**Robot arm for press tending, on its own stand**

**Who needs it and why**
- Small stamping shops load presses by hand. They want an industrial robot arm that lifts a flat blank from a stack, lays it in the die and moves the pressed part on.
- Parts lie level throughout. They need turning only about a vertical line.

**What it must do**
- Carry 10 kg, gripper included, with its centre 100 mm below the tool flange, and stop at 3 g (300 N at the flange).
- Reach 1,200 mm from its turning axis at any flange height from 600 to 1,000 mm above the floor.
- Swing through 270°, and through 90° in 1 s or less, while the part's heading is held or changed by up to 180° either way.
- Return to a taught point within 0.2 mm.
- If a control fault drives it past the end of its travel at full speed, the repair may need small spares but no main part.

**Fits and surroundings**
- Tool flange to ISO 9409-1-50-4-M6. For the tool: air by 6 mm tube, and 24 V with signals by an 8-pin M12 socket.
- The control cabinet is separate. Its two cables end in size 10B heavy connectors. Supply: 400 V three-phase, 4 kW.
- Concrete floor. Feet within 500 x 650 mm.
- 250 kg at most with the stand, for the usual shop hoist.
- Oil mist and metal dust, two shifts.

**Business**
- 300 a year.
- Works cost: 9,000 euros without the cabinet.
- We are a small machine builder. Tooling for the whole product may cost 80,000 euros, and fitters assemble and service it with hand tools.

The designer's answer:

**What the brief asks of the joints**

The hardest static case is full reach with 10 kg. The hardest jolt is a 3 g stop: 300 N acting 100 mm under the flange. The third case is a drive that runs into its end stop.

**1. Four driven axes, and rods that keep the wrist level**

A six-axis arm would do the job, but its two extra drives would sit near the wrist. There each kilogram costs the shoulder 9.81 x 1.224 m = 12 N m, and each drive costs money. The part never tilts, so I use waist, shoulder, elbow and flange drives. Two parallelograms hold the wrist level without a motor.

The elbow motor could stand at the shoulder and work through a crank and a third rod. That needs more pivots, each with play. I put it on the elbow axis instead. Its 4.7 kg cost the shoulder 4.7 x 9.81 x 0.657 = 30 N m.

**2. Lengths from the working heights**

- The shoulder is 145 mm ahead of the waist and 850 mm above the floor, of which the stand gives 390 mm.
- The upper arm is 680 mm and the forearm 570 mm. The flange lies 62 mm ahead of the wrist pivot and 160 mm below it.
- With the shoulder limited to 75° forward and the elbow opening to 159.5°, the greatest reach is 1,431 mm. At a flange height of 600 mm it is 1,368 mm, and at 1,000 mm it is 1,397 mm.
- At the required 1,200 mm the elbow is therefore well bent.

**3. Drives, with the shoulder as the tight one**

| Axis | Motor | Ratio | Rated / peak torque | Speed |
|---|---|---|---|---|
| Waist | 1.5 kW | 126 | 412 / 1,029 N m | 160°/s |
| Shoulder | 1.5 kW | 126 | 412 / 1,029 N m | 140°/s |
| Elbow | 1 kW | 108 | 245 / 612 N m | 165°/s |
| Flange | 400 W | 50 | 25 / 56 N m | 360°/s |

At 80% efficiency the shoulder motor gives 4.8 x 126 x 0.8 = 484 N m, so the reducer sets the limit. Payload and wrist, about 16.5 kg at 1.224 m, take 198 N m. With arms, rods and elbow motor I estimate 410 N m. A larger reducer doesn't fit: the 180 mm barrel is already bored to 162 mm. The elbow needs about 110 N m.

The waist motor turns at 160 x 126 / 6 = 3,360 rpm, under its 4,500 rpm limit. The first three reducers are cycloidal. The flange has a strain wave unit with its own crossed roller bearing.

**4. Iron near the base, aluminium beyond the elbow**

A kilogram halfway along the forearm costs the shoulder about 9 N m, so forearm, elbow plate and wrist housing are A356. Base, turret, waist adapter, rod stand and upper arm are ductile iron. The upper arm's body is less than 60 mm thick, and iron is more than twice as stiff as aluminium.

All eight are sand-cast. Die-casting tools for the aluminium ones would break the tooling budget at 300 a year, and milling them from solid would break the cost aim. Sand asks for about 1.5° of draft, mostly 2 to 3 mm of stock on machined faces and a way out for each core. Both arms are hollow with 6 mm walls, which also carry the leads.

**5. Parallelograms that never fold flat**

The rear short side runs 168 mm back and 84 mm up, the front one 106 mm forward and 90 mm up. The front side points 40° above level, so the controller keeps the forearm between 25° above and 70° below level. That leaves 15° to the dead centre.

There the front rod's lever is only 37 mm, and the 3 g stop puts 300 x 260 / 37 = 2.1 kN into it. The rod lies 92 mm to one side of the wrist pivot and tilts it. I estimate 10 kN on one wrist bearing. A 6004 ball bearing is rated at about 5 kN static, so the wrist has preloaded 32004 taper rollers, rated at 27 kN. The elbow plate has 32006. The straight-loaded rod ends keep pairs of 6004.

Shims under an outside cap set the taper preload, so a fitter can reset it with hand tools.

**6. End stops that spare the castings**

- Waist: a 22 mm post in a polyurethane sleeve meets a lug on the base, with 1,029 / 0.168 = 6.1 kN at peak torque.
- Shoulder: 40 mm buffers, 9.1 kN.
- Elbow: 30 mm buffers, 7.8 kN.
- Forearm slope: a 16 mm post on the elbow plate, up to 10.3 kN. It is made the weakest link and bends at 11 to 13 kN.

All stand 2° beyond the working limits. Both posts are of 42CrMo4 ordered tempered to a yield of 650 to 770 MPa; standard bar this thin can be harder and would bend too late.

**7. Eleven leads through a turning waist**

The waist gear fills the axis, so the leads can't pass through it. They lie in a 32 mm spring hose that rolls round the base's column and turns back on itself at a radius of 60 mm, 7.5 times the thickest lead. Split conduits carry seven of them across the shoulder and four across the elbow. The tool's air and signals end at a plate near the wrist.

**8. A tube stand**

A closed box of 10 mm plate would weigh about 50 kg under its top. Legs and rails of square tube weigh about 27 kg, which helps both the hoist limit and the cost. The top plate is milled after welding, so that the base sits flat.

**Making**
- Castings: milled on their seats and painted; the aluminium ones are heat-treated to T6, and the waist adapter is turned and oiled.
- Stand: sawn S235 tube and laser-cut plate, welded.
- Rods: square tube with milled eyes. The bearing seats are bored after welding, to the centre distance of the matching arm.
- Pins, shafts and posts: turned from 42CrMo4. Caps, spacers and tool flange: C45.
- Wrist lever: milled from 6061 plate.
- Covers and hose tray: laser-cut DC01.
- Bought: motors with brakes and absolute encoders, reducers, bearings, seals, buffers, connectors, conduit fittings.

**Assembly and service**
1. Anchor the stand.
2. Join turret, waist reducer and base; set them on the stand's dowels.
3. Fit the waist and shoulder drives and the rod stand.
4. Bolt on the upper arm, then the forearm with its drive.
5. Pin on the wrist and shim its pivot.
6. Fit rods and elbow plate; shim that pivot and check that the flange is level.
7. Draw in the harness with its plugs on, and close the split glands and fittings round it. Fit the turret's cover, plug in the motors and screw on the connector plate.
8. Fill with grease. Set each zero with a 6 mm key in the joint's two notches.

**Check against the brief**
- 10 kg at full reach: to be tested, with an estimated 410 of 412 N m at the shoulder. An estimate can't carry so thin a margin: weighed parts must confirm it, or the upper arm must get lighter.
- 3 g stop: to be tested; wrist bearing at an estimated 10 of 27 kN.
- Reach: met, 1,368 mm at the worst height.
- Swing: met, 330°. Part heading: missed. The flange turns 360° either way, but nothing guides the gripper's hose and lead from the forearm to the turning flange. A guide must take up two full turns at any slope of the forearm, clear of the wrist lever and the die. Its coil and holders have to be worked out and tried with a gripper; the model doesn't have them.
- 90° in 1 s: about 0.71 s for the waist, from 215 J of motion and 1,029 N m. A 180° change of heading on top can turn the flange by 270°, which takes 0.75 s plus its run-up; to be tested.
- Return within 0.2 mm: to be tested.
- Overrun with small spares only: to be tested.
  - The waist post bends at full speed and is replaced; the lug then sees an estimated 190 of 320 MPa.
  - When the slope post bends, the rod bearings are about a quarter over their static rating and the plate's inner bearing is at its own, so they are inspected. The elbow plate reaches an estimated 160 of 180 MPa, and 200 on the skin of a fillet. That skin would yield, so the fillet must grow before release.
  - At the forward shoulder stop the buffer gives about 8 mm, or 4°, and the rear rod comes about 10 mm closer to the stop lug in those 4°. A plain lug would clear the rod by only 4 to 5 mm at first contact, so it would strike the rod and might bend it. The lug is therefore cast with a step, 15 mm in from its tip and 12 mm deep, where the rod passes. That gives 19 to 20 mm to the step's edge at first contact and leaves about 9 mm after those 4° for a drive that still pushes. Sideways, the rod passes the step's floor by only 4 mm, which the casting must keep.
  - The elbow buffers are sized for peak torque only; their squeeze at full speed needs a sum too.
  - The flange has no end stop, so an overrun there winds up the gripper's hose and lead. A torn hose can drop the part, so the manual must ask for a gripper that holds its part without air or current, which the buyer has yet to accept. Both still need their guide before release.
- Tool flange, tool services and cabinet connectors: met, with four M6 on a 50 mm circle and a 31.5 mm recess; a 6 mm air union and an 8-pin M12 socket; two size 10B housings.
- 400 V, 4 kW: motor ratings add up to 4.4 kW and may peak together; to be tested over a cycle, and accelerations cut if it draws more.
- Feet: met, 434 x 584 mm. The pull on their anchors at an end stop is still to be calculated.
- Mass: estimated at 210 kg; to be weighed.
- Oil and dust: joints have lip seals and a V-ring, the rod ends only gaps of 1 mm under the pin's head and 2 mm at the lever, and the turret has a weep hole; to be tested. The rods' 6004 must be ordered with seals, which the parts list lacks.
- Two shifts: the life of reducers, bearings and moving leads isn't shown, and has to be worked out from the press cycle.
- Hand tools: to be tried, as the elbow plate's inner bearing is pressed on its stub.
- Works cost and tooling: not costed; quotes must come first. Four drives, sand castings and the tube stand serve them.

design.py (build123d, millimetres) builds the pieces and their assembly, and ends with product, the parts list, where each made piece names the folder of its shop programs. Its other words: bodies: what moves as one, the first standing still; joins: how the copies of a body hold; joints: a tree, each at 0 in the pose drawn; loops: pins that close a linkage; couples: gears, screws, belts and cables; cables: drawn only; order: each copy with the way it comes from, and how far; show: about six seconds of the product at work; stands: false if it is held, hung or bolted down; mounted: what a wall, door or bench holds; yearly: how many are made in a year; spec: the ratings, loads, sizes and flows of such a product; drives: what moves each axis; tools: tool points with their payload; unit: two parts of one bought reducer or screw; tolerances: datums, sizes and fits that matter, by piece. Part 1 of 5:

FILE: design.py
"""Four-axis press-tending arm for 10 kg, on its pedestal. Two parallelograms keep the wrist level."""

import functools
import math
from bisect import bisect
from collections import defaultdict, namedtuple
from itertools import accumulate

from build123d import *


# ---- Axes and links
PEDESTAL_H = 390
SHOULDER_X, SHOULDER_Z = -145, 460  # J2 from J1 and from the base's underside
UPPER_ARM, FOREARM = 680, 570
DROOP = 1.5  # the forearm below level, as drawn
FLANGE_X, FLANGE_Z = -62, -160  # the tool flange from the wrist pivot
REAR_CRANK, FRONT_CRANK = (168, 84), (-106, 90)  # short sides of the parallelograms, along x and z
ARM_Y, ROD_Y = 40, 92  # the upper arm's hub faces and the rods' middle behind J1
WAIST_RANGE, SHOULDER_RANGE, ELBOW_RANGE, FLANGE_RANGE = (-165, 165), (-75, 30), (-38, 71), (-360, 360)
SLOPE_RANGE = (-70, 25)  # of the forearm, above level
OVERTRAVEL = 2  # degrees from a limit to its hard stop
MARK_W, MARK_DEPTH = 6, 4  # zero marks: a notch on each side of a joint; a 6 mm key enters both only at the axis's zero

# ---- Foundry and shop
STOCK, DRAFT, LEAD_IN = 3, 1.5, 0.6
SLIP = 0.03  # play of a pilot, off the inner piece
PITCH = {3: 0.5, 4: 0.7, 5: 0.8, 6: 1, 8: 1.25, 10: 1.5, 12: 1.75, 16: 2}
CLEAR = {3: 3.4, 4: 4.5, 5: 5.5, 6: 6.6, 8: 9, 10: 11, 12: 13.5, 16: 18}
TAP_DRILL = {3: 2.5, 4: 3.3, 5: 4.2, 6: 5, 8: 6.8, 10: 8.5, 12: 10.2, 16: 14}
CAP_HEAD = {3: (5.5, 2.5), 4: (7, 3), 5: (8.5, 4), 6: (10, 5), 8: (13, 6), 10: (16, 8), 12: (18, 10), 16: (24, 14)}  # ISO 4762: head, key
BUTTON_HEAD = {3: (5.7, 1.65, 2), 4: (7.6, 2.2, 2.5), 5: (9.5, 2.75, 3), 10: (17.5, 5.5, 6)}  # ISO 7380: head, height, key
NUT = {12: (18, 10.8)}  # ISO 4032: flats, height
LOCK_NUT = {4: (7, 3.2, 5), 5: (8, 4.7, 6.2)}  # ISO 10511: flats, height of the hexagon, height in all
WASHER = {12: (13, 24, 2.5), 16: (17, 30, 3)}  # ISO 7089

# ---- Two-stage cycloidal reducers; z runs from the case's seat toward the output
Reducer = namedtuple("Reducer", "od pilot flange pcd screw nose face carrier out_pcd out_screw gear ratio")
LARGE = Reducer(od=159, pilot=133, flange=20, pcd=147, screw=6, nose=14, face=42, carrier=112, out_pcd=84, out_screw=10, gear=47, ratio=126)
SMALL = Reducer(od=133, pilot=113, flange=18, pcd=123, screw=5, nose=12, face=38, carrier=94, out_pcd=70, out_screw=8, gear=40, ratio=108)
CASE_SCREWS, CRANKS, OUT_SPREAD, RING_PINS = 16, 3, 28, 40
SPIGOT, HOLD_FLANGE, GEAR_T, PINION, CARRIER_BORE, CARRIER_PILOT = 10, 18, 8, 15, 24, 4
MOTOR_SEAT = 68  # from the case's seat back to the motor's flange
SEAL_D, SEAL_OD, SEAL_W, SEAL_Z, SEAL_LIP = 30, 47, 7, -58, 38  # DIN 3760 30 x 47 x 7
SEALING_RING = (5.2, 9, 1)  # DIN 7603, under the input gear's screw
GREASE_ROOM = ((16, -50), (42, -50, 6), (59, -36, 6), (59, -22, 4))  # radius, z
PORT_R, PORT_DEPTH = 59, 40  # grease ways

# ---- AC servo motors; z runs from the flange along the shaft
Motor = namedtuple("Motor", "side length pilot pcd screw flange shaft shaft_l key key_l sockets")  # sockets: power and encoder, of different sizes
MOTOR_1500 = Motor(side=100, length=176, pilot=95, pcd=115, screw=8, flange=10, shaft=19, shaft_l=38, key=6, key_l=25, sockets=(20, 12))
MOTOR_1000 = MOTOR_1500._replace(length=160)
MOTOR_400 = Motor(side=60, length=134, pilot=50, pcd=70, screw=5, flange=7, shaft=14, shaft_l=25, key=5, key_l=16, sockets=(16, 12))
MOTOR_PILOT_H, MOTOR_CAP, SOCKET_H, KEY_FROM_END = 3, 12, 10, 4
SOCKETS_FROM_END = (48, 19)  # power, encoder

# ---- Strain wave reducer, hollow unit 20; z runs from its seat toward the output
WAVE_OD, WAVE_FLANGE, WAVE_PCD, WAVE_SCREWS, WAVE_BODY, WAVE_DEPTH, WAVE_NOSE, WAVE_FACE = 95, 8, 84, 12, 74, 25.5, 16, 19
WAVE_BORE, WAVE_SHAFT, WAVE_OUT, WAVE_OUT_PCD, WAVE_OUT_SCREWS, WAVE_IN, WAVE_IN_PCD, WAVE_IN_Z, WAVE_RATIO = 21, 26, 62, 46, 8, 34, 27.5, -31.5, 50

# ---- Pivots
Bearing = namedtuple("Bearing", "number bore od width inner groove slot clip")  # with its DIN 472 circlip
B6004 = Bearing(number=6004, bore=20, od=42, width=12, inner=27, groove=44.5, slot=1.85, clip=1.75)
# The front rod pulls off the middle of the wrist's and the elbow plate's pivots, so these run on preloaded taper rollers, back to back. With 10 kg, 100 under
# the flange, stopped at 3 g and the forearm at its highest, a bearing takes 10 kN of a static 27 at the wrist; the plate's are sized for the slope stop.
Taper = namedtuple("Taper", "number bore od width cone cup corner roller rollers lean land groove slot clip")  # land: the diameter that its seal runs on
T32004 = Taper(number=32004, bore=20, od=42, width=15, cone=15, cup=12, corner=0.6, roller=5, rollers=16, lean=12, land=26, groove=44.5, slot=1.85, clip=1.75)
T32006 = Taper(number=32006, bore=30, od=55, width=17, cone=17, cup=13, corner=1, roller=5.9, rollers=19, lean=14, land=38, groove=58, slot=2.15, clip=2)
# Each of the two caps is screwed down on its shaft's end through a pack of DIN 988 shims, which take the screw's force and set the preload from outside:
# the pack is 0.03 thinner than the gap measured at no end play (1 to 2 kN). The tolerances ask for 0.6 to 1.8, in steps of 0.025; it is drawn as one ring
SHIM_BORE, SHIM_OD, SHIM_T = 12, 18, 1
SEAL_ROOM = SEAL_W + 0.5  # from a hub's face to the back of its cone
SHOULDER_T, SHOULDER_STEP = 3, 6  # the lip that a bearing rests on: thickness, and how much narrower than the bore
EYE_D, EYE_W, EYE_REACH, EYE_GAP, EYE_BLEND = 54, 32, 45, 2, 14
LEVER_T, PIN_IN_LEVER, PIN_HEAD_D, PIN_HEAD_T, PIN_NECK, PIN_THREAD = 24, 20, 48, 4, 26, 21
CAP_D, CAP_T, CAP_FACE, SPACER_T = 40, 6, 32, EYE_GAP + SHOULDER_T
FRONT_TUBE, REAR_TUBE = (25, 2, 4), (30, 3, 6)  # side, wall, corner
ROD_BOW, ROD_KINK, ROD_BEND_R = 33, 16, 100

# ---- Pedestal
PEDESTAL_X, PEDESTAL_Y, TOP_T, LEG, LEG_WALL, LOW_RAIL, LOW_RAIL_WALL, LOW_RAIL_Z = 370, 520, 20, 60, 5, 40, 3, 137
FOOT, FOOT_T, ANCHOR_SQUARE, ANCHOR_L, TUBE_CORNER, VENT = 124, 12, 94, 28, 8, 6
TOP_STOCK, TOP_SEAT, TOP_HOLE, TOP_EYES = 2, 320, 120, (200, 360)  # the seat milled after welding; the way to the J1 carrier's screws; for lifting eyes

# ---- Base
BASE_R, BASE_H, BASE_WALL, BASE_RELIEF, BASE_FLOOR = 148, 195, 11, 8, 20
BAND_R, BAND_H = 144, 28  # a band under the seam, stepped in from the wall
BOLT_SQUARE, FOOT_R, FOOT_H, DOWEL_SQUARE = 240, 28, 22, 196
BASE_DOWEL_D, BASE_DOWEL_DEPTH, BASE_DOWEL_FLOAT = 10, 10.5, 1  # one dowel places the base in a reamed hole; the other clocks it in a slot that points at the first
BOX_END, BOX_HALF, BOX_H, BOX_FLANGE = 198, 96, 160, 14
BOX_MOUTH, GASKET, BOX_ROOM, BOX_SCREW_FRAME = (150, 110), (162, 122), (164, 126), (172, 132)
COLUMN_R, COLUMN_TOP_T = 68, 22
LUG_W, LUG_H, LUG_OUT, STOP_R, STOP_ANGLE = 30, 40, 184, 168, -33
LUG_RIB_H, LUG_BLEND = 80, 16  # under the J1 stop's lug a rib runs out into the wall; the radius at their roots
SEAM = 2
V_RING_W, V_RING_H, V_RING_GAP, V_RING_SEAT = 8, 6.5, 2.5, 276  # fitted width, section, the ledge off the shaft, the ledge's recess
EARTH_X, EARTH_Z, EARTH_BOSS = 78, 72, 16  # on the column, behind the connector plate
# In the base the leads lie in a spring hose, which rolls round the column as J1 turns: its lower run in a greased tray, its upper run in the base's bored mouth.
# The moving holder passes 8 above the tray and 4.6 inside that bore, which is cut in one set-up with the J1 pilot
HOSE_D, LOOP_R, LOOP_TURN = 32, 106, 130  # the angle at which it turns back, as drawn
HOLDER_W, HOLDER_L, HOLDER_RISE, HOLDER_GRIP, HOLDER_SCREWS, FIXED_END, MOVING_END = 38, 30, 26, 3, 16, 20, 36  # and the angles of its two holders
TRAY_IN, TRAY_OUT, TRAY_H, TRAY_SCREW, GUIDE_Z = 89, 129, 110, 290, 136  # and the height at which the bore ends
TRAY_GAP, TRAY_GAP_H = 80, 84  # the tray's wall is a closed ring, with an arch toward the connector box: degrees, height

# ---- Turret; z runs from its underside
RING_R, RING_H, TUB_R, TUB_H, TUB_ROOM_R, TUB_FLOOR = 144, 68, 140, 115, 127, 21
TAIL_END, TAIL_HALF, TAIL_Z, TAIL_CORNER = 162, 112, 22, 14
ADAPTER_HUB, ADAPTER_H, ADAPTER_D, ADAPTER_T, ADAPTER_PILOT, ADAPTER_PLAY, ADAPTER_PCD, ADAPTER_SCREWS = 170, 50, 256, 12, 145, 0.2, 216, 10
BARREL_R, BARREL_FRONT, BARREL_BACK, MOTOR_WELL = 90, 102, 35, 146
CHEEK = [(6, -131, -60, -86, 28, (4, 2.4), 0), (48, -148, -58, -112, 32, (4, 3.2), 0), (88, -162, -57, -118, 33, (4, 4), 0), (135, -181, -58, -113, 33, (4, 4.4), 0),
         (185, -205, -60, -104, 32, (4, 4.5), 0), (225, -221, -63, -97, 31, (4, 4.5), 0), (263, -226, -66, -92, 30, (4, 4.5), 0)]  # z, x from, x to, y from, y to
CHEEK_WALL, CHEEK_ROOM_TOP = 10, 160
PASSAGE_R, GROMMET_D, GROMMET_GRIP, GROMMET_SPREAD = 107, 36, 0.5, 1.2  # the leads' way into the turret; its seat, its squeeze a side, its holes against the bundle
STAND_X, STAND_FOOT, STAND_FOOT_T, STAND_BOLTS, STAND_BOSS_D = 114, (70, 78), 16, (46, 56), 44
STAND_ROOT_W, STAND_TIP_W = 54, 32
STAND_ROOT_T, STAND_TIP_T, STAND_FULL, STAND_SCREW = 32, 18, 4.5, 10  # sized for the slope stop

# ---- Upper arm; x runs from J2 to J3, z from the hub faces away from the viewer
ARM_MID, ARM_WALL = 30, 6
ARM = [(20, -80, 80, 6, 60), (65, -70, 70, 5, 62), (120, -63, 63, 4, 63), (200, -58, 58, 4, 62), (380, -51, 51, 4, 59), (560, -47, 47, 4, 54), (660, -47, 47, 6, 50)]
ARM_FULL = 5
LOW_HUB_R, LOW_HUB_T, LOW_HUB_FLOOR, LOW_HUB_WELL = 90, 70, 22, 76
TOP_HUB_R, TOP_HUB_T, TOP_HUB_FLOOR, STUB_PILOT, STUB_PCD = 73, 56, 18, 92, 114
ARM_WINDOWS_X, ARM_WINDOW, ARM_COVER, ARM_COVER_SCREWS = (320, 455), (64, 38), (100, 54), 84
ARM_BOSS_D, ARM_BOSS_Y, ARM_BOSS_Z, ARM_ROOM_END = 13, 11, 18, 586  # under each window: for the earth screw and for the leads' clip
INLET_X, OUTLET_X, ARM_GLAND_X = 220, 512, 558
COVER_OUTLET_TURN, ARM_INLET_TURN, FORE_INLET_TURN = 105, 30, 15  # of the fittings, so that the conduits keep three diameters of radius over the whole range
HUB_POCKET_W, HUB_POCKET_ARC = 14, 22  # cast between the stub's screws and under its flange, to lighten the elbow: width, degrees
HUB_RELIEF = (36, 6)  # in the middle of each hub face
STUB_D, STUB_FLANGE_T, STUB_SPIGOT, STUB_CAP_D, STUB_CAP_T, CONE_FIT = 132, 8, 5, 46, 13, 0.015  # ground seats: the inner cone is pressed on (m5), the outer slides (g6) to be set
CAP_SPIGOT_D, CAP_SPIGOT = 20, 4  # the outer seal runs on the stub's cap, which a spigot centres in the stub's end; the shims lie under it

# ---- Forearm; x runs from J3 to the wrist pivot, y up, z away from the viewer
FORE = [(15, -58, 66, -42, 31), (70, -50, 72, -44, 33), (130, -43, 72, -44, 33), (247, -35, 66, -40, 32), (335, -31, 55, -36, 31), (430, -31, 41, -31, 29), (515, -30, 28, -25, 25), (566, -24, 24, -22, 22)]
FORE_FULL, FORE_WALL, ELBOW_R, TIP_R, TIP_HALF = 5, 6, 74, 28, 26
FORE_INLET, FORE_OUTLET, FORE_WINDOW, CABLE_PLATE, CABLE_PLATE_SCREWS = (114, 0), (455, 0), (78, 38), (98, 50), (86, 38)
PLATE_GLAND, PLATE_SOCKET, PLATE_AIR = (20, 0), (-10, 8), (-28, -8)  # on the cable plate, with room for a socket on each nut: the J4 leads, the tool's signals, the tool's air
FORE_ROOM_FROM, FORE_TOOLING = 94, ((106, 5), (470, 0))  # tooling holes behind the cable openings, the first through a lug
FORE_INLET_Z, FORE_OUTLET_Z = -47, -33

# ---- Elbow plate; x to the rear, y up, z toward the viewer from the web's middle
PLATE_HUB_R, PLATE_HUB_T, PLATE_WEB_T, PLATE_BOSS_R, PLATE_SADDLE = 36, 80, 20, 23, (25, 62)
PLATE_RIB_W, PLATE_RIB_H, PLATE_BLEND = (56, 32), 28, 5  # on its back, from the hub to the slope stop's boss

# ---- Wrist; origin on its pivot
WRIST_R, WRIST_LOW, WRIST_TOP, MOTOR_WALL = 53, -135, -62, 18
EAR_IN, EAR_OUT, EAR_R, EAR_PAD_D, SHAFT_BODY = 32, 49, 30, 28, 30
SHAFT_FLATS, FLAT_CUT = 36, 17  # a spanner holds the shaft's head while the cap's screw is drawn or undone; the width of each cut
EAR_SCREW = (6, 12)  # once the preload is set, a set screw in each ear locks the shaft and takes up its play
LEVER_SEAT, LEVER_BOLTS, LEVER_DOWEL_SPAN, LEVER_DOWEL = (FLANGE_X, -83), (24, 20), 48, (8, 24)  # the dowels carry up to 260 N m
LEVER_DOWEL_ZONE = 0.02  # the position of their holes, which are reamed in one set-up in each piece
LEVER_OUTLINE = [(-26, -102, 8), (-26, -63, 8), (-66, -52, 20), (-88, 114, 19), (-130, 110, 19), (-98, -102, 8)]
FLANGE_D, FLANGE_T, FLANGE_COLLAR, FLANGE_RECESS, FLANGE_RECESS_DEPTH, FLANGE_PCD = 63, 14, 68, 31.5, 6, 50  # ISO 9409-1-50-4-M6
SKIRT, END_CAP_D, END_CAP_W = 2, 22, 7
COUPLING_D, COUPLING_BORE, COUPLING_L, COUPLING_GRIP, MOTOR_HUB_L, SET_SCREW = 39, 17, 8, 4, 11, (4, 10)  # an Oldham coupling takes up the motor's offset
TENON_W, TENON_H, CROSS_BORE, CROSS_T, CROSS_GAP = 6, 4, 21, 10, 0.2

# ---- Hard stops, all cushioned by polyurethane of 90 Shore A
# J2: a lug on the upper arm's hub meets a buffer on the barrel or one on the cheek: 9.1 kN (7 to 8 MPa) at the drive's peak; 120 J at full speed squeeze it by 8 mm.
# J3: a buffer on each of the forearm's two lugs meets the upper arm's neck: 7.8 kN (11 MPa) at the drive's peak.
Buffer = namedtuple("Buffer", "d height stud stud_l")
LARGE_BUFFER, SMALL_BUFFER, BUFFER_PLATE, BUFFER_SLOT = Buffer(40, 25, 10, 12), Buffer(30, 20, 8, 10), 3, 17
SHOULDER_STOP_R, FORWARD_STOP_Y, BACK_STOP_Y = 113, 10, 64
ARM_LUG_ANGLES, ARM_LUG_R, ARM_LUG_Z, FINGER_R, FINGER_ANGLE, FINGER_Z = (60, 96), 134, (5, 45), 95, 79, -50  # its finger reaches over the barrel
LUG_NOTCH = (118, 33)  # a step in the lug, off J2's axis and off the hub face: the rear rod passes it by 9 with the forward buffer squeezed by 8
ELBOW_STOP_X, ELBOW_STOP_Y, NECK_HALF, NECK_L, FORE_LUG_R, FORE_LUG_Z = 78, 54, 49, 40, (77, 118), (-40, 70)
FRONT_LUG_R = 114  # the front lug ends inside the path of the front rod's pin
# J1: a post in a thick sleeve meets a lug, with 6.1 kN at the drive's peak. At full speed (215 J) the sleeve takes about 90 J, then the post bends at
# 27 to 31 kN and is changed; that puts 190 MPa in the lug's root, against the 320 at which ductile iron 500-7 yields.
POST_D, POST_L, POST_SLEEVE, SLEEVE_BORE, POST_COLLAR, POST_SOCKET, POST_THREAD, POST_RECESS = 22, 57, 44, 21.4, (26, 3), 40, 14, (14, 9)
# The forearm's slope: a lug meets a thinner post on the elbow plate, with 10.3 kN at most from either drive. The post is the weakest link, and bends at 11 to 13 kN.
# At 13 kN and the shortest lever, the rear rod carries 12.6 kN of the 18 at which it yields, its stand 270 MPa of 320, and the plate 160 MPa of 180 (200 on a fillet's skin).
# The plate's inner bearing then takes about its static rating of 44 kN, and the rod's pairs a quarter more than their 10: they are looked at when a post is changed.
SLOPE_STOP_R, SLOPE_STOP_ANGLE, SLOPE_BOSS_R, SLOPE_SEAT = 100, 57, 22, 26  # from J3, above level; the boss's face off the web's middle
SLOPE_POST_D, SLOPE_SLEEVE_BORE, SLOPE_COLLAR, SLOPE_SOCKET, SLOPE_FLOOR, SLOPE_THREAD = 16, 15.5, 22, 46, 12, 15

# ---- Covers and wiring
SHEET, COVER_T, COVER_SPLIT, COVER_JOINT, CHEEK_CORNER = 2, 3, 20, 0.6, 50  # the turret's cover comes off in two halves round the motor
CONDUIT_D, CONDUIT_BEND, FITTING_BORE, FITTING_OD, FITTING_FLANGE, FITTING_SCREWS, FITTING_RISE, FITTING_REACH = 25, 78, 26, 32, 50, 40, 30, 42
FITTING_BEND = FITTING_RISE - 4
FITTING_HOLE, FITTING_COLLAR = 33, 10  # a collar with a rounded mouth lines the hole in the casting
GLAND_D, WRIST_GLAND_D, GLAND_PITCH, GLAND_THREAD, GLAND_H = 32, 25, 1.5, 8, 26  # split, so that the plugs pass their holes
HOOD_GLAND_H = 23
PORT_D, PORT_FLATS, PORT_THREAD, PORT_H, TOOL_SOCKET_D = 14, 17, 12, 14, 12  # air unions and the tool's socket, M14 x 1
COVER_GLANDS, COVER_CONDUIT, COVER_GAP = [(78, -64), (22, -92)], (-10, 94), 2
GASKET_T, PANEL = 3, (184, 146)  # foam, squeezed by a third inside a frame of sheet
HAN_FLANGE, HAN_BODY, HAN_SCREWS, HAN_CUTOUT, HAN_H, HOOD_H, HAN_INSERT = (93, 43), (73, 42), (83, 32), (66, 35), 26, 72, 14  # heavy connector, size 10B
HAN_OVER, HAN_PIVOT, HAN_PEG, HAN_PEG_D, HAN_LEVER, HAN_LEVER_T, HAN_TAB = 57, (16, 13), (22.5, 35), 5, (45, 42, 52), 1.5, (8, 30)  # its two levers hook over the hood's four pegs
HAN_X, HAN_PITCH = -8, 64  # the levers of the two pass each other, and open clear of the air union
HAN_SEAL, HAN_SEAL_FITTED = 1.5, 1.2  # its flange gasket
CELL_D, CELL_L, CELL_AT, CELL_CLIP = 14.5, 50.5, (-64, 27), 14  # ER14505, in a clip that is spread by it
CLIP_T, CLIP_W, CLIP_HOLE, CLIP_REACH, CLIP_END, CLIP_GAP = 1.4, 12, 5.3, 8, 6, 0.2  # nylon P-clips; the screw lies so far beside what they hold
STUD_D, STUD_L, EARTH_STUD = 5, 12, (HAN_X, 0)  # self-clinching
LUG_PALM, LUG_T, LUG_END, LUG_TUBE, LUG_BARREL = 8.5, 1.7, 15.75, 4.8, 7  # ring terminal, 4 mm2
LEAD_D = {"waist": (8, 5), "shoulder": (8, 5), "elbow": (7, 5), "flange": (6, 5), "tool": (6, 5), "earth": (3.6,)}  # power with brake, and encoder; the tool's air, and its signals
# Their places in the spring hose, as radius and angle. It rolls at R60, 7.5 diameters of the thickest lead, and no thick one lies on the inside
LEAD_PLACE = {"waist": ((9.5, 0), (9.5, 318)), "shoulder": ((9.5, 180), (9.5, 286)), "elbow": ((9.5, 50), (9.5, 254)), "flange": ((9.5, 92), (9.5, 222)), "tool": ((1.5, 90), (9.5, 134)), "earth": ((4, 270),)}
BUNDLE_D, BUNDLE_PACKED = 16, 0.8  # the clip in the upper arm squeezes its six leads, which pack into 17; their places in it against the conduit's
# Places as radius and angle: of seven leads in the shoulder's conduit, and of four in the elbow's. Each pattern is symmetric about its first lead.
SHOULDER_PLACE = {"elbow": ((6.4, 0), (6.4, 60)), "flange": ((6.4, 240), (6.4, 180)), "tool": ((6.4, 120), (6.4, 300)), "earth": ((0, 0),)}
ELBOW_PLACE = {"flange": ((5, 45), (5, 135)), "tool": ((5, 225), (5, 315))}
INSERT_L, INSERT_DEPTH = 10, 6  # at both ends of each conduit a slit rubber insert, squeezed by the fitting, grips every lead; it lies so far inside the mouth
BOARD, BOARD_T, BOARD_HOLES, BOARD_SPOT, AIR_INLET = (22, 80), 1.6, 72, (62, 12), (62, -42)
STANDOFF_D, STANDOFF_L, STANDOFF_THREAD = 4.2, 12, 5  # self-clinching and blind, so that no hole passes the gasket

# ---- Places that follow from the sizes
TURRET_Z = BASE_H + SEAM
CHEEK_Z = SHOULDER_Z - TURRET_Z
COLUMN_Z = TURRET_Z - ADAPTER_H - LARGE.face
SHOULDER_SHROUD, ELBOW_SHROUD = (BARREL_BACK - ARM_Y + size.face for size in (LARGE, SMALL))
STAND_Y = ROD_Y - EYE_W / 2 - EYE_GAP - LEVER_T / 2
PLATE_Y = ROD_Y + EYE_W / 2 + EYE_GAP + LEVER_T / 2
STAND_PIVOT = (SHOULDER_X + REAR_CRANK[0] - STAND_X, CHEEK_Z + REAR_CRANK[1] - TUB_H)
WAIST_SEAT = Plane((0, 0, -ADAPTER_H), (1, 0, 0), (0, 0, -1))  # on the turret
SHOULDER_SEAT = Plane((SHOULDER_X, ARM_Y - LARGE.face, CHEEK_Z), (1, 0, 0), (0, 1, 0))  # on the turret
ELBOW_SEAT = Plane((0, 0, ARM_Y - SMALL.face), (0, -1, 0), (0, 0, 1))  # on the forearm
WAVE_SEAT = Plane((FLANGE_X, 0, FLANGE_Z + FLANGE_T + WAVE_FACE), (1, 0, 0), (0, 0, -1))  # on the wrist
UPRIGHT = Plane((0, 0, 0), (0, 0, 1), (0, 1, 0))  # x up, z away from the viewer
LOW = (Align.CENTER, Align.CENTER, Align.MIN)
HIGH = (Align.CENTER, Align.CENTER, Align.MAX)


# ================================================================ Sketches, patterns and machined features
# A face is a plane whose z points out of the metal.
Pad = namedtuple("Pad", "name face size inner", defaults=(0,))  # a milled flat: a diameter, or length and width
Bore = namedtuple("Bore", "name face steps cored grooves", defaults=(0, ()))  # steps: diameter, depth, and whether it is a fit
Holes = namedtuple("Holes", "name face spots kind d depth through pitch", defaults=(False, None))  # kind: drill, tap, ream or spot
Slot = namedtuple("Slot", "name face start end width depth")  # straight, with round ends


def polar(radius, angle):
    return radius * math.cos(math.radians(angle)), radius * math.sin(math.radians(angle))


def ring_of(pcd, count, start=0.0):
    return [polar(pcd / 2, start + 360 * k / count) for k in range(count)]


def corners(length, width):
    return [(i * length / 2, j * width / 2) for i, j in ((1, 1), (-1, 1), (-1, -1), (1, -1))]


def level(z, x=0, y=0, up=1):
    return Plane((x, y, z), (1, 0, 0), (0, 0, up))


def side(y, x=0, z=0, out=-1):
    return Plane((x, y, z), (1, 0, 0), (0, out, 0))


def swung(face, angle):
    return Plane(face.location * Rot(0, 0, angle))


def behind(face, depth):
    """The face that looks the other way, so much further in."""
    return Plane(face.offset(-depth).origin, face.x_dir, -face.z_dir)


def outline(points, plane=Plane.XY):
    """A polygon; a third number rounds that corner."""
    turning = sum(a[0] * b[1] - b[0] * a[1] for a, b in zip(points, [*points[1:], points[0]]))
    with BuildSketch(plane) as sketch:
        Polygon(*[p[:2] for p in (points if turning > 0 else points[::-1])], align=None)
        for x, y, radius in [p for p in points if len(p) > 2]:
            fillet(sketch.vertices().sort_by_distance((x, y, 0))[0], radius)
    return sketch.sketch


def rounded_rectangle(plane, size, radius):
    with BuildSketch(plane) as sketch:
        RectangleRounded(*size, radius)
    return sketch.sketch


def turned(profile, at=Plane.XY, mode=Mode.ADD):
    """Revolves a profile of radius and height about the z of a plane."""
    revolve(outline(profile, Plane(at.origin, at.x_dir, -at.y_dir)), Axis(at.origin, at.z_dir), mode=mode)


def sleeve(bore, od, z0, z1, edge=0.0):
    """The profile of a ring with broken edges."""
    r, R = bore / 2, od / 2
    return [(r + edge, z0), (R - edge, z0), (R, z0 + edge), (R, z1 - edge), (R - edge, z1), (r + edge, z1), (r, z1 - edge), (r, z0 + edge)] if edge else [(r, z0), (R, z0), (R, z1), (r, z1)]


def barrel(radius, z0, z1, parting=0.0, edge=5):
    """The profile of a cast boss that is widest at the parting."""
    lean = math.tan(math.radians(DRAFT))
    return [(0, z0), (radius - lean * (parting - z0), z0, edge), (radius, parting), (radius - lean * (z1 - parting), z1, edge), (0, z1)]


def boss(face, size, depth, radius=8):
    """A cast pad with its stock, which widens down into the wall."""
    extrude(rounded_rectangle(face.offset(STOCK), size, radius), depth + STOCK, dir=-face.z_dir, taper=-8)


def lug(points, parting, below, above):
    """A cast lug, drafted both ways from the parting plane."""
    for height in (-below, above):
        if height:
            extrude(outline(points, parting), abs(height), dir=parting.z_dir * math.copysign(1, height), taper=DRAFT)


def beside(angle, way, points):
    """Points that are given along a radial line and off it, to its left (way 1) or its right; a third number is kept."""
    (c, s) = polar(1, angle)
    return [(r * c - way * t * s, r * s + way * t * c, *more) for r, t, *more in points]


def tap_drill(holes):
    return holes.d - holes.pitch if holes.pitch else TAP_DRILL[holes.d]


def drill_depth(holes):
    """Blind holes go on under the thread or the reamed length."""
    if holes.through or holes.kind in ("drill", "spot"):
        return holes.depth
    return holes.depth + (2 * (holes.pitch or PITCH[holes.d]) if holes.kind == "tap" else 1)


def removed(f):
    """The metal that one machined feature takes away."""
    with BuildPart() as cut:
        if isinstance(f, Pad) and isinstance(f.size, tuple):
            extrude(rounded_rectangle(f.face, f.size, min(10, min(f.size) / 2.2)), 3 * STOCK)
        elif isinstance(f, Pad):
            turned(sleeve(f.inner, f.size, 0, 3 * STOCK), f.face)
        elif isinstance(f, Bore):
            profile, top = [(0, 0)], 0
            for d, depth, fit in f.steps:
                profile += ([(d / 2 + LEAD_IN, -top), (d / 2, -top - LEAD_IN)] if fit else [(d / 2, -top)]) + [(d / 2, -depth)]
                top = depth
            turned([*profile, (0, -top)], f.face)
            for d, depth, width in f.grooves:
                turned(sleeve(0, d, -depth, width - depth), f.face)
        elif isinstance(f, Slot):
            with BuildSketch(f.face):
                SlotCenterPoint([(a + b) / 2 for a, b in zip(f.start, f.end)], f.end, f.width)
            extrude(amount=f.depth, dir=-f.face.z_dir)
        else:
            Cylinder(f.d / 2, f.depth, align=HIGH)
            if f.kind in ("tap", "ream") and not f.through:
                Cylinder((tap_drill(f) if f.kind == "tap" else f.d - 0.2) / 2, drill_depth(f), align=HIGH)
            if f.kind == "spot":
                Cylinder(f.d / 2, STOCK, align=LOW)
    return [f.face.location * Pos(*spot) * cut.part for spot in f.spots] if isinstance(f, Holes) else [cut.part]


def machine(*features):
    """Takes faces, bores, slots and holes off the piece that is being built."""
    for kinds in ((Pad,), (Bore, Slot), (Holes,)):
        if cuts := [cut for f in features if isinstance(f, kinds) for cut in removed(f)]:
            add(cuts, mode=Mode.SUBTRACT)


# ================================================================ Sculpted bodies
def section(x, y0, y1, z0, z1, n, mid, slope):
    """The outline across X at x: y0 to y1 wide at the parting mid, z0 to z1 high. n: 2 is an ellipse, 6 nearly square (above, below)."""
    y, half, edges = (y0 + y1) / 2, (y1 - y0) / 2, []
    for high, power in zip((z1 - mid, z0 - mid), n):
        lean = min(slope * abs(high), 0.6 * half)
        turns = [k * math.pi / 400 for k in range(401)]
        rise = [abs(math.sin(t)) ** (2 / power) if 0 < k < 400 else 0 for k, t in enumerate(turns)]
        fine = [Vector(x, y + (half - lean * r) * math.copysign(abs(math.cos(t)) ** (2 / power), math.cos(t)), mid + high * r) for t, r in zip(turns, rise)]
        run = [0, *accumulate((b - a).length for a, b in zip(fine, fine[1:]))]
        spots = [(bisect(run, s := run[-1] * k / 12) - 1, s) for k in range(1, 12)]
        points = [fine[0], *(fine[i] + (fine[i + 1] - fine[i]) * ((s - run[i]) / (run[i + 1] - run[i])) for i, s in spots), fine[-1]]
        ways = [Vector(0, -lean, way * high).normalized() * (run[-1] / 12) for way in (1, -1)]
        edges.append(Edge.make_spline(points, ways, parameters=list(range(13)), scale=False))
    return Wire(edges)


def row_at(rows, x):
    """The section at x, on curves that pass through the rows and never overshoot them."""
    flat = [(*r[1:5], *r[5], r[6]) for r in rows]
    steps = [b[0] - a[0] for a, b in zip(rows, rows[1:])]
    rates = [[(v - u) / h for u, v in zip(a, b)] for a, b, h in zip(flat, flat[1:], steps)]
    slopes = [rates[0], *([2 * p * q / (p + q) if p * q > 0 else 0 for p, q in zip(a, b)] for a, b in zip(rates, rates[1:])), rates[-1]]
    k = min(bisect([r[0] for r in rows], x) - 1, len(steps) - 1)
    t, h = (x - rows[k][0]) / steps[k], steps[k]
    r = [(1 + 2 * t) * (1 - t) ** 2 * a + t * (1 - t) ** 2 * h * p + t * t * (3 - 2 * t) * b + t * t * (t - 1) * h * q for a, b, p, q in zip(flat[k], flat[k + 1], slopes[k], slopes[k + 1])]
    return x, *r[:4], (r[4], r[5]), r[6]


def body(rows, wall=0.0, span=None, at=Plane.XY, count=12):
    """A smooth, drafted solid along X through rows; with a wall, the room inside it over a span."""
    x0, x1 = span or (rows[0][0], rows[-1][0])
    cuts = [row_at(rows, x0 + (x1 - x0) * k / (count - 1)) for k in range(count)]
    return Solid.make_loft([at * section(x, y0 + wall, y1 - wall, z0 + wall, z1 - wall, n, mid, math.tan(math.radians(DRAFT))) for x, y0, y1, z0, z1, n, mid in cuts])


# ================================================================ Seats that the joints share
def case_spots(size):
    return ring_of(size.pcd, CASE_SCREWS, 180 / CASE_SCREWS)


def out_spots(size):
    return [polar(size.out_pcd / 2, 360 * k / CRANKS + 180 / CRANKS + j * OUT_SPREAD) for k in range(CRANKS) for j in (-1, 0, 1)]


def motor_spots(motor):
    return ring_of(motor.pcd, 4, 45)


PORT_SPOTS = [(0, PORT_R), (0, -PORT_R)]


def plugged(name, face, spots, depth):
    """Holes that hold a casting down on the mill; they are tapped last, and shut with taper plugs."""
    return Holes(name, face, spots, "tap", 10, depth, True, 1)


def grease_room(size, shroud=0, beyond=2 * STOCK):
    """The cored room between motor and reducer, and inside the shroud round the reducer, as a profile from the motor's side."""
    neck, pilot = GREASE_ROOM[0][0], size.pilot / 2 - STOCK
    mouth = [(pilot, STOCK), (size.od / 2 - 1, STOCK), (size.od / 2 - 1, shroud + beyond)] if shroud else [(pilot, beyond)]
    return [(0, -MOTOR_SEAT - beyond), (neck, -MOTOR_SEAT - beyond), *GREASE_ROOM, (pilot, -16), *mouth, (0, shroud + beyond)]


def reducer_seat(size, seat, name):
    return [Bore(f"{name} reducer pilot", seat, [(size.pilot, SPIGOT + 2, True)], size.pilot - 2 * STOCK),
            Bore(f"{name} seal seat", seat.offset(GREASE_ROOM[0][1]), [(SEAL_OD, GREASE_ROOM[0][1] - SEAL_Z, True), (SEAL_LIP, MOTOR_SEAT + GREASE_ROOM[0][1], False)], 2 * GREASE_ROOM[0][0]),
            Holes(f"{name} case screws", seat, case_spots(size), "tap", size.screw, 14)]


def motor_seat(seat, name):
    face = behind(seat, MOTOR_SEAT)
    return [Bore(f"{name} motor pilot", face, [(MOTOR_1500.pilot, MOTOR_PILOT_H + 1, True)], 2 * GREASE_ROOM[0][0]),
            Holes(f"{name} motor screws", face, motor_spots(MOTOR_1500), "tap", MOTOR_1500.screw, 17),
            Holes(f"{name} grease ways", face, PORT_SPOTS, "drill", 9, PORT_DEPTH),
            Holes(f"{name} grease plugs", face, PORT_SPOTS, "tap", 10, 12, True, 1)]


def carrier_seat(size, face, floor, name, cored=0):
    """The pilot and the screw holes for a reducer's output; face is the one that the carrier lies on."""
    return [Bore(f"{name} carrier pilot", face.offset(CARRIER_PILOT), [(size.carrier, CARRIER_PILOT, True)], cored),
            Holes(f"{name} carrier screws", face, out_spots(size), "drill", CLEAR[size.out_screw], floor + STOCK + 1, True)]


def bearing_seat(bearing, face, width, span, name):
    """A bore with a lip at its far end, and a circlip's groove in front of the bearings."""
    depth = width - SHOULDER_T
    return Bore(name, face, [(bearing.od, depth, True), (bearing.od - SHOULDER_STEP, width, False)], 0, [(bearing.groove, depth - span, bearing.slot)])


def cup_depth(bearing):
    """From a hub's face to the back of the cup."""
    return SEAL_ROOM + bearing.width


def taper_seat(bearing, face, width, name):
    """One bore for both cups and both seals; each cup bears on a circlip."""
    near = cup_depth(bearing) + bearing.clip
    return Bore(name, face, [(bearing.od, width + 1, True)], 0, [(bearing.groove, depth, bearing.slot) for depth in (near, width - near + bearing.slot)])


def far_mouth(bearing, face, name):
    return Bore(name, face, [(bearing.od, 2 * LEAD_IN, True)])


def zero_mark(name, face, angle, inner, outer):
    return Slot(f"{name} zero mark", face, polar(inner, angle), polar(outer, angle), MARK_W, MARK_DEPTH)


def buffer_seat(buffer, name, top, angle, way, radius, off, depth, short=0):
    """A flat for a buffer, milled down from a face, and the tapped hole for its stud. The buffer's middle lies so deep, and its face so far off a radial line;
    the cutter stops so much short of the buffer's inner edge."""
    seat, reach, cutter = off + buffer.height, buffer.d / 2, BUFFER_SLOT
    middle, ahead = (top.from_local_coords(Vector(*p, -depth)) for p in beside(angle, way, [(radius, seat), (radius, off)]))
    flat = Slot(name, top, *beside(angle, way, [(radius - reach + short, seat - cutter / 2), (radius + reach + 5, seat - cutter / 2)]), cutter, depth + reach + 2)
    return flat, Holes(name, Plane(middle, top.z_dir, ahead - middle), [(0, 0)], "tap", buffer.stud, buffer.stud_l + 2)


def post_seat(face, d, depth):
    return [Pad("stop's seat", face, POST_SLEEVE + 2), Bore("stop's socket", face, [(d, depth, True)])]


def holder_spots(angle):
    return beside(angle, 1, [(LOOP_R, k * HOLDER_SCREWS / 2) for k in (1, -1)])


# ================================================================ Base
BOX_FACE = Plane((BOX_END, 0, (BOX_H + BASE_RELIEF) / 2), (0, 1, 0), (1, 0, 0))
BOX_SCREWS = [*corners(BOX_SCREW_FRAME[0], BOX_MOUTH[1]), *ring_of(BOX_SCREW_FRAME[0], 2), *ring_of(BOX_SCREW_FRAME[1], 2, 90)]
EARTH_FACE, LEDGE_R = Plane((EARTH_X, 0, EARTH_Z), (0, 1, 0), (1, 0, 0)), ADAPTER_D / 2 + V_RING_GAP
TRAY_SPOTS = [*holder_spots(FIXED_END), polar(LOOP_R, TRAY_SCREW)]
BASE_BOLTS, BASE_DOWELS = corners(BOLT_SQUARE, BOLT_SQUARE), corners(DOWEL_SQUARE, DOWEL_SQUARE)[::2]
LUG_AT = swung(Plane.XY, STOP_ANGLE + 180)
BASE_JIG = [plugged("tooling holes", level(BASE_RELIEF, up=-1), ring_of(ADAPTER_PCD, 4), BASE_FLOOR - BASE_RELIEF + 2),
            Holes("tray screws", level(BASE_RELIEF, up=-1), [(x, -y) for x, y in TRAY_SPOTS], "tap", 5, BASE_FLOOR - BASE_RELIEF + 2, True)]
J1_DRAIN = Holes("J1 grease drain", level(COLUMN_Z - COLUMN_TOP_T, up=-1), [(0, 0)], "tap", 10, COLUMN_TOP_T + 3, True, 1)  # under the reducer, reached through the pedestal
BASE_REAR = [Pad("connector face", BOX_FACE, (2 * BOX_HALF + 10, BOX_H + 2)), Pad("earth seat", EARTH_FACE, (EARTH_BOSS + 2, EARTH_BOSS + 2)),
             Holes("connector plate screws", BOX_FACE, BOX_SCREWS, "tap", 5, 10), Holes("earth screw", EARTH_FACE, [(0, 0)], "tap", 5, 10)]
BASE_BELOW = [*[Pad("foot", level(0, x * 0.9, y * 0.9, -1), (4 * FOOT_R - 14, 4 * FOOT_R - 14)) for x, y in BASE_BOLTS],
              Pad("seat of the carrier screws", level(COLUMN_Z - COLUMN_TOP_T, up=-1), LARGE.out_pcd + 20),
              Holes("dowel", level(0, up=-1), [(x, -y) for x, y in BASE_DOWELS[:1]], "ream", BASE_DOWEL_D, BASE_DOWEL_DEPTH),
              Slot("dowel slot", level(0, up=-1), *(polar(math.hypot(*BASE_DOWELS[1]) + way * BASE_DOWEL_FLOAT, 135) for way in (-1, 1)), BASE_DOWEL_D + SLIP, BASE_DOWEL_DEPTH)]
BASE_ABOVE = [Pad("rim", level(BASE_H), 2 * STOP_R + 50, 2 * LEDGE_R - 10),
              Pad("V-ring's face", level(TURRET_Z - V_RING_W), V_RING_SEAT, V_RING_SEAT - 42),
              Pad("column", level(COLUMN_Z + CARRIER_PILOT), 2 * COLUMN_R + 6),
              *carrier_seat(LARGE, level(COLUMN_Z), COLUMN_TOP_T, "J1"),
              Holes("bolt holes", level(FOOT_H + 2), BASE_BOLTS, "drill", CLEAR[16], FOOT_H + 2.5, True),
              Holes("bolt seats", level(FOOT_H + 2), BASE_BOLTS, "spot", 32, 2),
              zero_mark("J1", level(BASE_H), 90, V_RING_SEAT / 2 - 2, BASE_R + 1),
              Bore("hose guide", level(TURRET_Z - V_RING_W), [(2 * LEDGE_R, TURRET_Z - V_RING_W - GUIDE_Z, True)], 2 * (LEDGE_R - STOCK))]


def waist_lug():
    """The lug that the J1 stop meets, on its rib"""
    top, knee, wall = BASE_H + STOCK, BASE_H - LUG_H, BAND_R - 1
    with BuildPart() as lug:
        with BuildSketch(LUG_AT) as plan:
            Circle(wall)
            with Locations((LUG_OUT / 2, 0)):
                RectangleRounded(LUG_OUT, LUG_W, 4)
            fillet([v for v in plan.vertices() if wall / 2 < v.X < wall], LUG_BLEND)
        extrude(amount=top)
        turned([(0, knee - LUG_RIB_H), (BAND_R, knee - LUG_RIB_H), (LUG_OUT + 2, knee), (LUG_OUT + 2, top), (0, top)], mode=Mode.INTERSECT)
    return lug.part


@functools.cache
def base_skin():
    top = BASE_H + STOCK
    with BuildPart() as box:
        extrude(outline([(-BOX_HALF, BASE_RELIEF), (BOX_HALF, BASE_RELIEF), (BOX_HALF - 3, BOX_H, 8), (3 - BOX_HALF, BOX_H, 8)], Plane.YZ), BOX_END + STOCK)
    with BuildPart() as skin:
        turned([(0, BASE_RELIEF), (BASE_R, BASE_RELIEF), (BASE_R - 2.9, BASE_H - BAND_H), (BAND_R, BASE_H - BAND_H), (BAND_R - 0.6, top), (0, top)])
        add(box.part)
        fillet(skin.edges(Select.NEW).filter_by(lambda e: e.center().Z > 2 * BASE_RELIEF), 5)
        with BuildSketch(level(BASE_RELIEF)) as feet:
            with PolarLocations((BOLT_SQUARE + DOWEL_SQUARE - 10) / math.sqrt(8), 4, 45):
                SlotCenterToCenter((BOLT_SQUARE - DOWEL_SQUARE + 10) / math.sqrt(2), 2 * FOOT_R)
        extrude(feet.sketch, FOOT_H + 2 - BASE_RELIEF, taper=5)
        fillet(skin.edges(Select.NEW).filter_by(lambda e: e.center().Z > FOOT_H + 1.9), 3)
        extrude(feet.sketch, -BASE_RELIEF - STOCK, taper=5)
        add(waist_lug())
    return skin.part


@functools.cache
def base_room():
    """The ring round the column, where the leads loop, and the connector box."""
    top, r, column = BASE_H + STOCK, BASE_R - BASE_WALL, COLUMN_Z + CARRIER_PILOT + STOCK
    with BuildPart() as box:
        extrude(rounded_rectangle(BOX_FACE.offset(-BOX_FLANGE), BOX_ROOM, 12), -88)
        fillet(box.edges().group_by(Axis.X)[-1], 4)
    with BuildPart() as room:
        turned([(0, column), (COLUMN_R, column, 2), (COLUMN_R + 10, BASE_FLOOR, 10), (r, BASE_FLOOR, 6), (r - 2, GUIDE_Z - 4, 4), (LEDGE_R - STOCK, GUIDE_Z + 6), (LEDGE_R - STOCK, top), (0, top)])
        turned([(0, -12), (EARTH_BOSS / 2 + 1, -12), (EARTH_BOSS / 2, 2), (0, 2)], EARTH_FACE, Mode.SUBTRACT)
        add(box.part)
        extrude(rounded_rectangle(BOX_FACE.offset(STOCK), BOX_MOUTH, 8), -STOCK - BOX_FLANGE - 2)
    return room.part


@functools.cache
def column_room():
    ceiling = COLUMN_Z - COLUMN_TOP_T - STOCK
    with BuildPart() as room:
        turned([(0, BASE_RELIEF), (COLUMN_R - 1, BASE_RELIEF), (COLUMN_R - 9, ceiling, 6), (0, ceiling)])
    return room.part


def make_base():
    with BuildPart() as base:
        add(base_skin())
        add([base_room(), column_room()], mode=Mode.SUBTRACT)
        machine(*BASE_JIG, *BASE_BELOW, *BASE_ABOVE, *BASE_REAR, J1_DRAIN)
    return base.part


def make_tray_floor():
    with BuildPart() as floor:
        with BuildSketch():
            Circle(TRAY_OUT)
            Circle(TRAY_IN, mode=Mode.SUBTRACT)
            with Locations(*TRAY_SPOTS):
                Circle(CLEAR[5] / 2, mode=Mode.SUBTRACT)
        extrude(amount=SHEET)
    return floor.part


def make_tray_wall():
    with BuildPart() as wall:
        turned(sleeve(2 * (TRAY_OUT - SHEET), 2 * TRAY_OUT, 0, TRAY_H))
        extrude(outline([(0, 0), polar(2 * TRAY_OUT, -TRAY_GAP / 2), polar(2 * TRAY_OUT, TRAY_GAP / 2)]), TRAY_GAP_H, mode=Mode.SUBTRACT)
    return wall.part


# ================================================================ Turret
STOP_SPOT = polar(STOP_R, STOP_ANGLE)
STOP_SEAT, STAND_SEAT = level(TAIL_Z + STOCK, *STOP_SPOT, -1), level(TUB_H, STAND_X, STAND_Y)
STAND_DOWELS = [(0, STAND_BOLTS[1] / 2), (0, -STAND_BOLTS[1] / 2)]
ADAPTER_SPOTS = ring_of(ADAPTER_PCD, ADAPTER_SCREWS, 180 / ADAPTER_SCREWS)
NEAR_SCREWS = [*(polar((TUB_R + TUB_ROOM_R) / 2, a) for a in (-108, -62)), (TAIL_END - 16, -70), (TAIL_END - 14, 8)]
FAR_SCREWS = [polar((TUB_R + TUB_ROOM_R) / 2, a) for a in (62, 110, 158)]
COVER_Z = TUB_H + STOCK
BARREL_MOUTH = side(BARREL_BACK, SHOULDER_X, CHEEK_Z, 1)
UNDERSIDE = level(0, up=-1)
TURRET_BELOW = [Pad("underside", UNDERSIDE, 2 * RING_R + 2, ADAPTER_PILOT - 20),
                Bore("adapter pilot", UNDERSIDE, [(ADAPTER_PILOT, TUB_FLOOR + 2, True)], ADAPTER_PILOT - 2 * STOCK),
                Bore("way for the leads", level(0, PASSAGE_R, up=-1), [(GROMMET_D, TUB_FLOOR + 2, False)]),
                Holes("adapter screws", UNDERSIDE, ADAPTER_SPOTS, "tap", 8, 15),
                Holes("tooling holes", UNDERSIDE, [polar(ADAPTER_PCD / 2, a) for a in (36, 72, -72, -108)], "drill", 8, TUB_FLOOR + 1, True),
                *post_seat(STOP_SEAT, POST_D, POST_SOCKET), Holes("stop's screw", STOP_SEAT.offset(-POST_SOCKET), [(0, 0)], "tap", 8, POST_THREAD),
                zero_mark("J1", UNDERSIDE, -90, RING_R - 5, RING_R + 4)]
TURRET_ABOVE = [Pad("rod stand seat", STAND_SEAT, (STAND_FOOT[0] + 8, STAND_FOOT[1] + 8)),
                Holes("rod stand screws", STAND_SEAT, corners(*STAND_BOLTS), "tap", STAND_SCREW, 23),
                Holes("rod stand dowels", STAND_SEAT, STAND_DOWELS, "ream", 6, 10)]

TURRET_JIG = [Holes("cover screws", level(COVER_Z), NEAR_SCREWS + FAR_SCREWS, "tap", 5, 11),
              Holes("weep hole", side(RING_R + 1, 0, TUB_FLOOR + 5, 1), [(0, 0)], "drill", 8, RING_R - TUB_ROOM_R + 5, True)]
TURRET_BACK = [Pad("barrel's mouth", BARREL_MOUTH, 2 * BARREL_R + 4, LARGE.od - 18),
               Bore("J2 reducer seat", BARREL_MOUTH, [(LARGE.od + 3, SHOULDER_SHROUD, False)], LARGE.pilot - 2 * STOCK),
               *reducer_seat(LARGE, SHOULDER_SEAT, "J2"),
               zero_mark("J2", BARREL_MOUTH, 180, LARGE.od / 2, BARREL_R + 4)]
# Where the arm's lug meets the two buffers; angles run from upright toward the rear
SHOULDER_PARTING = UPRIGHT.shift_origin((SHOULDER_X, 0, CHEEK_Z))
FORWARD_STOP, BACK_STOP = (face + limit + way * OVERTRAVEL for face, limit, way in zip(ARM_LUG_ANGLES, SHOULDER_RANGE, (-1, 1)))
STOP_BOSS = LARGE_BUFFER.d / 2 + 1  # from a buffer's middle to the edge of its boss
SHOULDER_STOPS = [buffer_seat(LARGE_BUFFER, name, SHOULDER_PARTING.offset(y + STOP_BOSS + 1), angle, way, SHOULDER_STOP_R, 0, STOP_BOSS + 1, 5)
                  for name, y, angle, way in (("forward buffer", FORWARD_STOP_Y, FORWARD_STOP, -1), ("back buffer", BACK_STOP_Y, BACK_STOP, 1))]
TURRET_FRONT = [Pad("J2 motor seat", behind(SHOULDER_SEAT, MOTOR_SEAT), MOTOR_WELL - 6), *motor_seat(SHOULDER_SEAT, "J2")]


def tent(z0, z1, half):
    """The section of a prism along x whose roof and floor fall away from the parting; at half from it they lie at z0 and z1."""
    rise = half * math.tan(math.radians(1.1))
    return outline([(-2 * half, z0 + rise), (0, z0 - rise), (2 * half, z0 + rise), (2 * half, z1 - rise), (0, z1 + rise), (-2 * half, z1 - rise)], Plane.YZ)


TAIL = [(0, -TAIL_HALF), (TAIL_END - 2, -TAIL_HALF, TAIL_CORNER), (TAIL_END, 0), (TAIL_END - 2, TAIL_HALF, TAIL_CORNER), (0, TAIL_HALF)]


@functools.cache
def tub_skin(top=COVER_Z):
    with BuildPart() as tail:
        extrude(outline(TAIL), top)
        extrude(tent(TAIL_Z, 2 * top, TAIL_HALF), 2 * TAIL_END, both=True, mode=Mode.INTERSECT)
    with BuildPart() as tub:
        turned([(0, -3 * STOCK), (RING_R, -3 * STOCK), (RING_R, RING_H, 4), (TUB_R, RING_H + 4, 4), (TUB_R, top), (0, top)])
        extrude(tent(-STOCK, 2 * top, RING_R), 2 * RING_R, both=True, mode=Mode.INTERSECT)
        add(tail.part)
    return tub.part


@functools.cache
def cheek_skin():
    back, floor = ARM_Y - LARGE.face, -MOTOR_SEAT - STOCK
    with BuildPart() as cheek:
        add(body(CHEEK, at=UPRIGHT))
        turned(barrel(BARREL_R, -BARREL_FRONT - back, BARREL_BACK + STOCK - back, -back, 3), SHOULDER_SEAT)
        fillet(cheek.edges(Select.NEW), 8)
        seat, inner, outer = LARGE_BUFFER.height, SHOULDER_STOP_R - STOP_BOSS + 6, SHOULDER_STOP_R + STOP_BOSS
        forward = [(70, seat + 1), (inner - 1, seat + 1), (inner + 2, seat - 2), (outer, seat - 2, 3), (outer, seat + 18, 8), (55, seat + 38)]
        lug(beside(FORWARD_STOP, -1, forward), SHOULDER_PARTING, STOP_BOSS - FORWARD_STOP_Y, STOP_BOSS + FORWARD_STOP_Y)
        backward = [(inner - 2, seat - 4, 4), (outer + 1, seat - 4, 4), (outer + 1, seat + 32, 8), (inner - 16, seat + 38, 8)]
        lug(beside(BACK_STOP, 1, backward), SHOULDER_PARTING, 0, STOP_BOSS + BACK_STOP_Y)
        turned([(0, floor), (MOTOR_WELL / 2, floor, 3), (MOTOR_WELL / 2 + 4, floor - 60), (0, floor - 60)], SHOULDER_SEAT, Mode.SUBTRACT)
    return cheek.part


@functools.cache
def tub_room():
    with BuildPart() as room:
        turned([(0, TUB_FLOOR), (TUB_ROOM_R, TUB_FLOOR, 3), (TUB_ROOM_R, COVER_Z), (0, COVER_Z)])
        extrude(rounded_rectangle(level(0, STAND_X + 10, STAND_Y + 10), (STAND_FOOT[0] + 22, STAND_FOOT[1] + 22), 10), 2 * TUB_H, mode=Mode.SUBTRACT)
    return room.part


@functools.cache
def cheek_room(below=3 * STOCK):
    """The hollow of the cheek, which opens into the tub and through its floor."""
    r = ADAPTER_PILOT / 2
    with BuildPart() as room:
        add(body(CHEEK, CHEEK_WALL, (34, CHEEK_ROOM_TOP), UPRIGHT, 6))
        turned([(0, -below), (r - STOCK, -below), (r - STOCK, TUB_FLOOR - 4), (r + 8, TUB_FLOOR + 3), (r + 8, 100, 12), (0, 100)])
    return room.part


def make_turret():
    with BuildPart() as turret:
        add(tub_skin())
        add(tub_room(), mode=Mode.SUBTRACT)
        add(cheek_skin())
        add(cheek_room(), mode=Mode.SUBTRACT)
        turned(grease_room(LARGE, SHOULDER_SHROUD), SHOULDER_SEAT, Mode.SUBTRACT)
        machine(*TURRET_BELOW, *TURRET_ABOVE, *TURRET_JIG, *TURRET_BACK, *TURRET_FRONT, *SHOULDER_STOPS[0], *SHOULDER_STOPS[1])
    return turret.part


# ================================================================ J1 motor adapter; origin on the reducer's seat
ADAPTER_UNDER = level(ADAPTER_T - ADAPTER_H)
ADAPTER_OUTSIDE = [(0, 0), (ADAPTER_HUB / 2 - 1, 0), (ADAPTER_HUB / 2, -1), (ADAPTER_HUB / 2, ADAPTER_T - ADAPTER_H), (ADAPTER_D / 2 - 1, ADAPTER_T - ADAPTER_H),
                   (ADAPTER_D / 2, ADAPTER_T - ADAPTER_H - 1), (ADAPTER_D / 2, -ADAPTER_H), ((ADAPTER_PILOT - ADAPTER_PLAY) / 2, -ADAPTER_H),
                   ((ADAPTER_PILOT - ADAPTER_PLAY) / 2, 1 - MOTOR_SEAT), (ADAPTER_PILOT / 2 - 1, -MOTOR_SEAT), (0, -MOTOR_SEAT)]
ADAPTER_REDUCER, ADAPTER_MOTOR = reducer_seat(LARGE, Plane.XY, "J1"), motor_seat(Plane.XY, "J1")
ADAPTER_FLANGE = [Holes("flange screws", ADAPTER_UNDER, ADAPTER_SPOTS, "drill", CLEAR[8], ADAPTER_T + 1, True),
                  Holes("hose holder", ADAPTER_UNDER, holder_spots(-MOVING_END), "tap", 5, ADAPTER_T + 2, True),
                  Bore("way for the leads", ADAPTER_UNDER.shift_origin((PASSAGE_R, 0, ADAPTER_T - ADAPTER_H)), [(GROMMET_D, ADAPTER_T + 1, True)])]


def make_waist_adapter():
    with BuildPart() as adapter:
        turned(ADAPTER_OUTSIDE)
        turned(grease_room(LARGE), mode=Mode.SUBTRACT)
        machine(*ADAPTER_REDUCER, *ADAPTER_MOTOR, *ADAPTER_FLANGE)
    return adapter.part


# ================================================================ Rod stand; origin under its foot
STAND_EYE = side(LEVER_T / 2, *STAND_PIVOT, 1)
STAND_BELOW = [Pad("foot", level(0, up=-1), (STAND_FOOT[0] + 20, STAND_FOOT[1] + 20)),
               Holes("screw holes", level(0, up=-1), corners(*STAND_BOLTS), "drill", CLEAR[STAND_SCREW], STAND_FOOT_T + 4, True),
               Holes("dowels", level(0, up=-1), STAND_DOWELS, "ream", 6, 6.5)]
STAND_ABOVE = [Holes("screw seats", level(STAND_FOOT_T + 1), corners(*STAND_BOLTS), "spot", 18, 3)]
STAND_BACK = [Pad("rod side", STAND_EYE, STAND_BOSS_D + 4), Bore("pin seat", STAND_EYE, [(B6004.bore, LEVER_T + STOCK, True)])]
STAND_FRONT = [Pad("cap side", behind(STAND_EYE, LEVER_T), STAND_BOSS_D + 4)]


@functools.cache
def stand_skin():
    x, z = STAND_PIVOT
    strut = [(height, middle - width / 2, middle + width / 2, -thick / 2, thick / 2, (STAND_FULL, STAND_FULL), 0)
             for height, middle, width, thick in ((STAND_FOOT_T - 4, 2, STAND_ROOT_W, STAND_ROOT_T), (z, x + 2, STAND_TIP_W, STAND_TIP_T))]
    with BuildPart() as stand:
        foot = outline([(-STAND_FOOT[0] / 2, -STOCK - 1, 2), (STAND_FOOT[0] / 2, -STOCK - 1, 2), (STAND_FOOT[0] / 2, STAND_FOOT_T + 1, 2), (-STAND_FOOT[0] / 2, STAND_FOOT_T + 1, 2)], Plane.XZ)
        extrude(foot, STAND_FOOT[1] / 2, both=True, taper=DRAFT)
        add(body(strut, at=UPRIGHT, count=3))
        fillet(stand.edges(Select.NEW), 3)
        turned(barrel(STAND_BOSS_D / 2, -LEVER_T / 2 - 2, LEVER_T / 2 + 2, edge=2), side(0, x, z))
        fillet(stand.edges(Select.NEW), 3)
    return stand.part


def make_rod_stand():
    with BuildPart() as stand:
        add(stand_skin())
        machine(*STAND_BELOW, *STAND_ABOVE, *STAND_BACK, *STAND_FRONT)
    return stand.part


# ================================================================ Upper arm
ARM_ROWS = [(*row, (ARM_FULL, ARM_FULL), ARM_MID) for row in ARM]
LOW_CARRIER, TOP_CARRIER = level(0, up=-1), Plane((UPPER_ARM, 0, 0), (-1, 0, 0), (0, 0, -1))
STUB_SEAT = level(TOP_HUB_T, UPPER_ARM)
ARM_PAD_Z = 65
ARM_INLET, ARM_OUTLET = swung(level(ARM_PAD_Z, INLET_X), ARM_INLET_TURN), level(1, OUTLET_X, up=-1)
ARM_GLAND = level(1, ARM_GLAND_X, up=-1)
ARM_OUTLET_PAD = (level(1, OUTLET_X + 20, up=-1), (96, 56))
ARM_WINDOWS = [level(ARM_PAD_Z - 2 * k, x) for k, x in enumerate(ARM_WINDOWS_X, 1)]
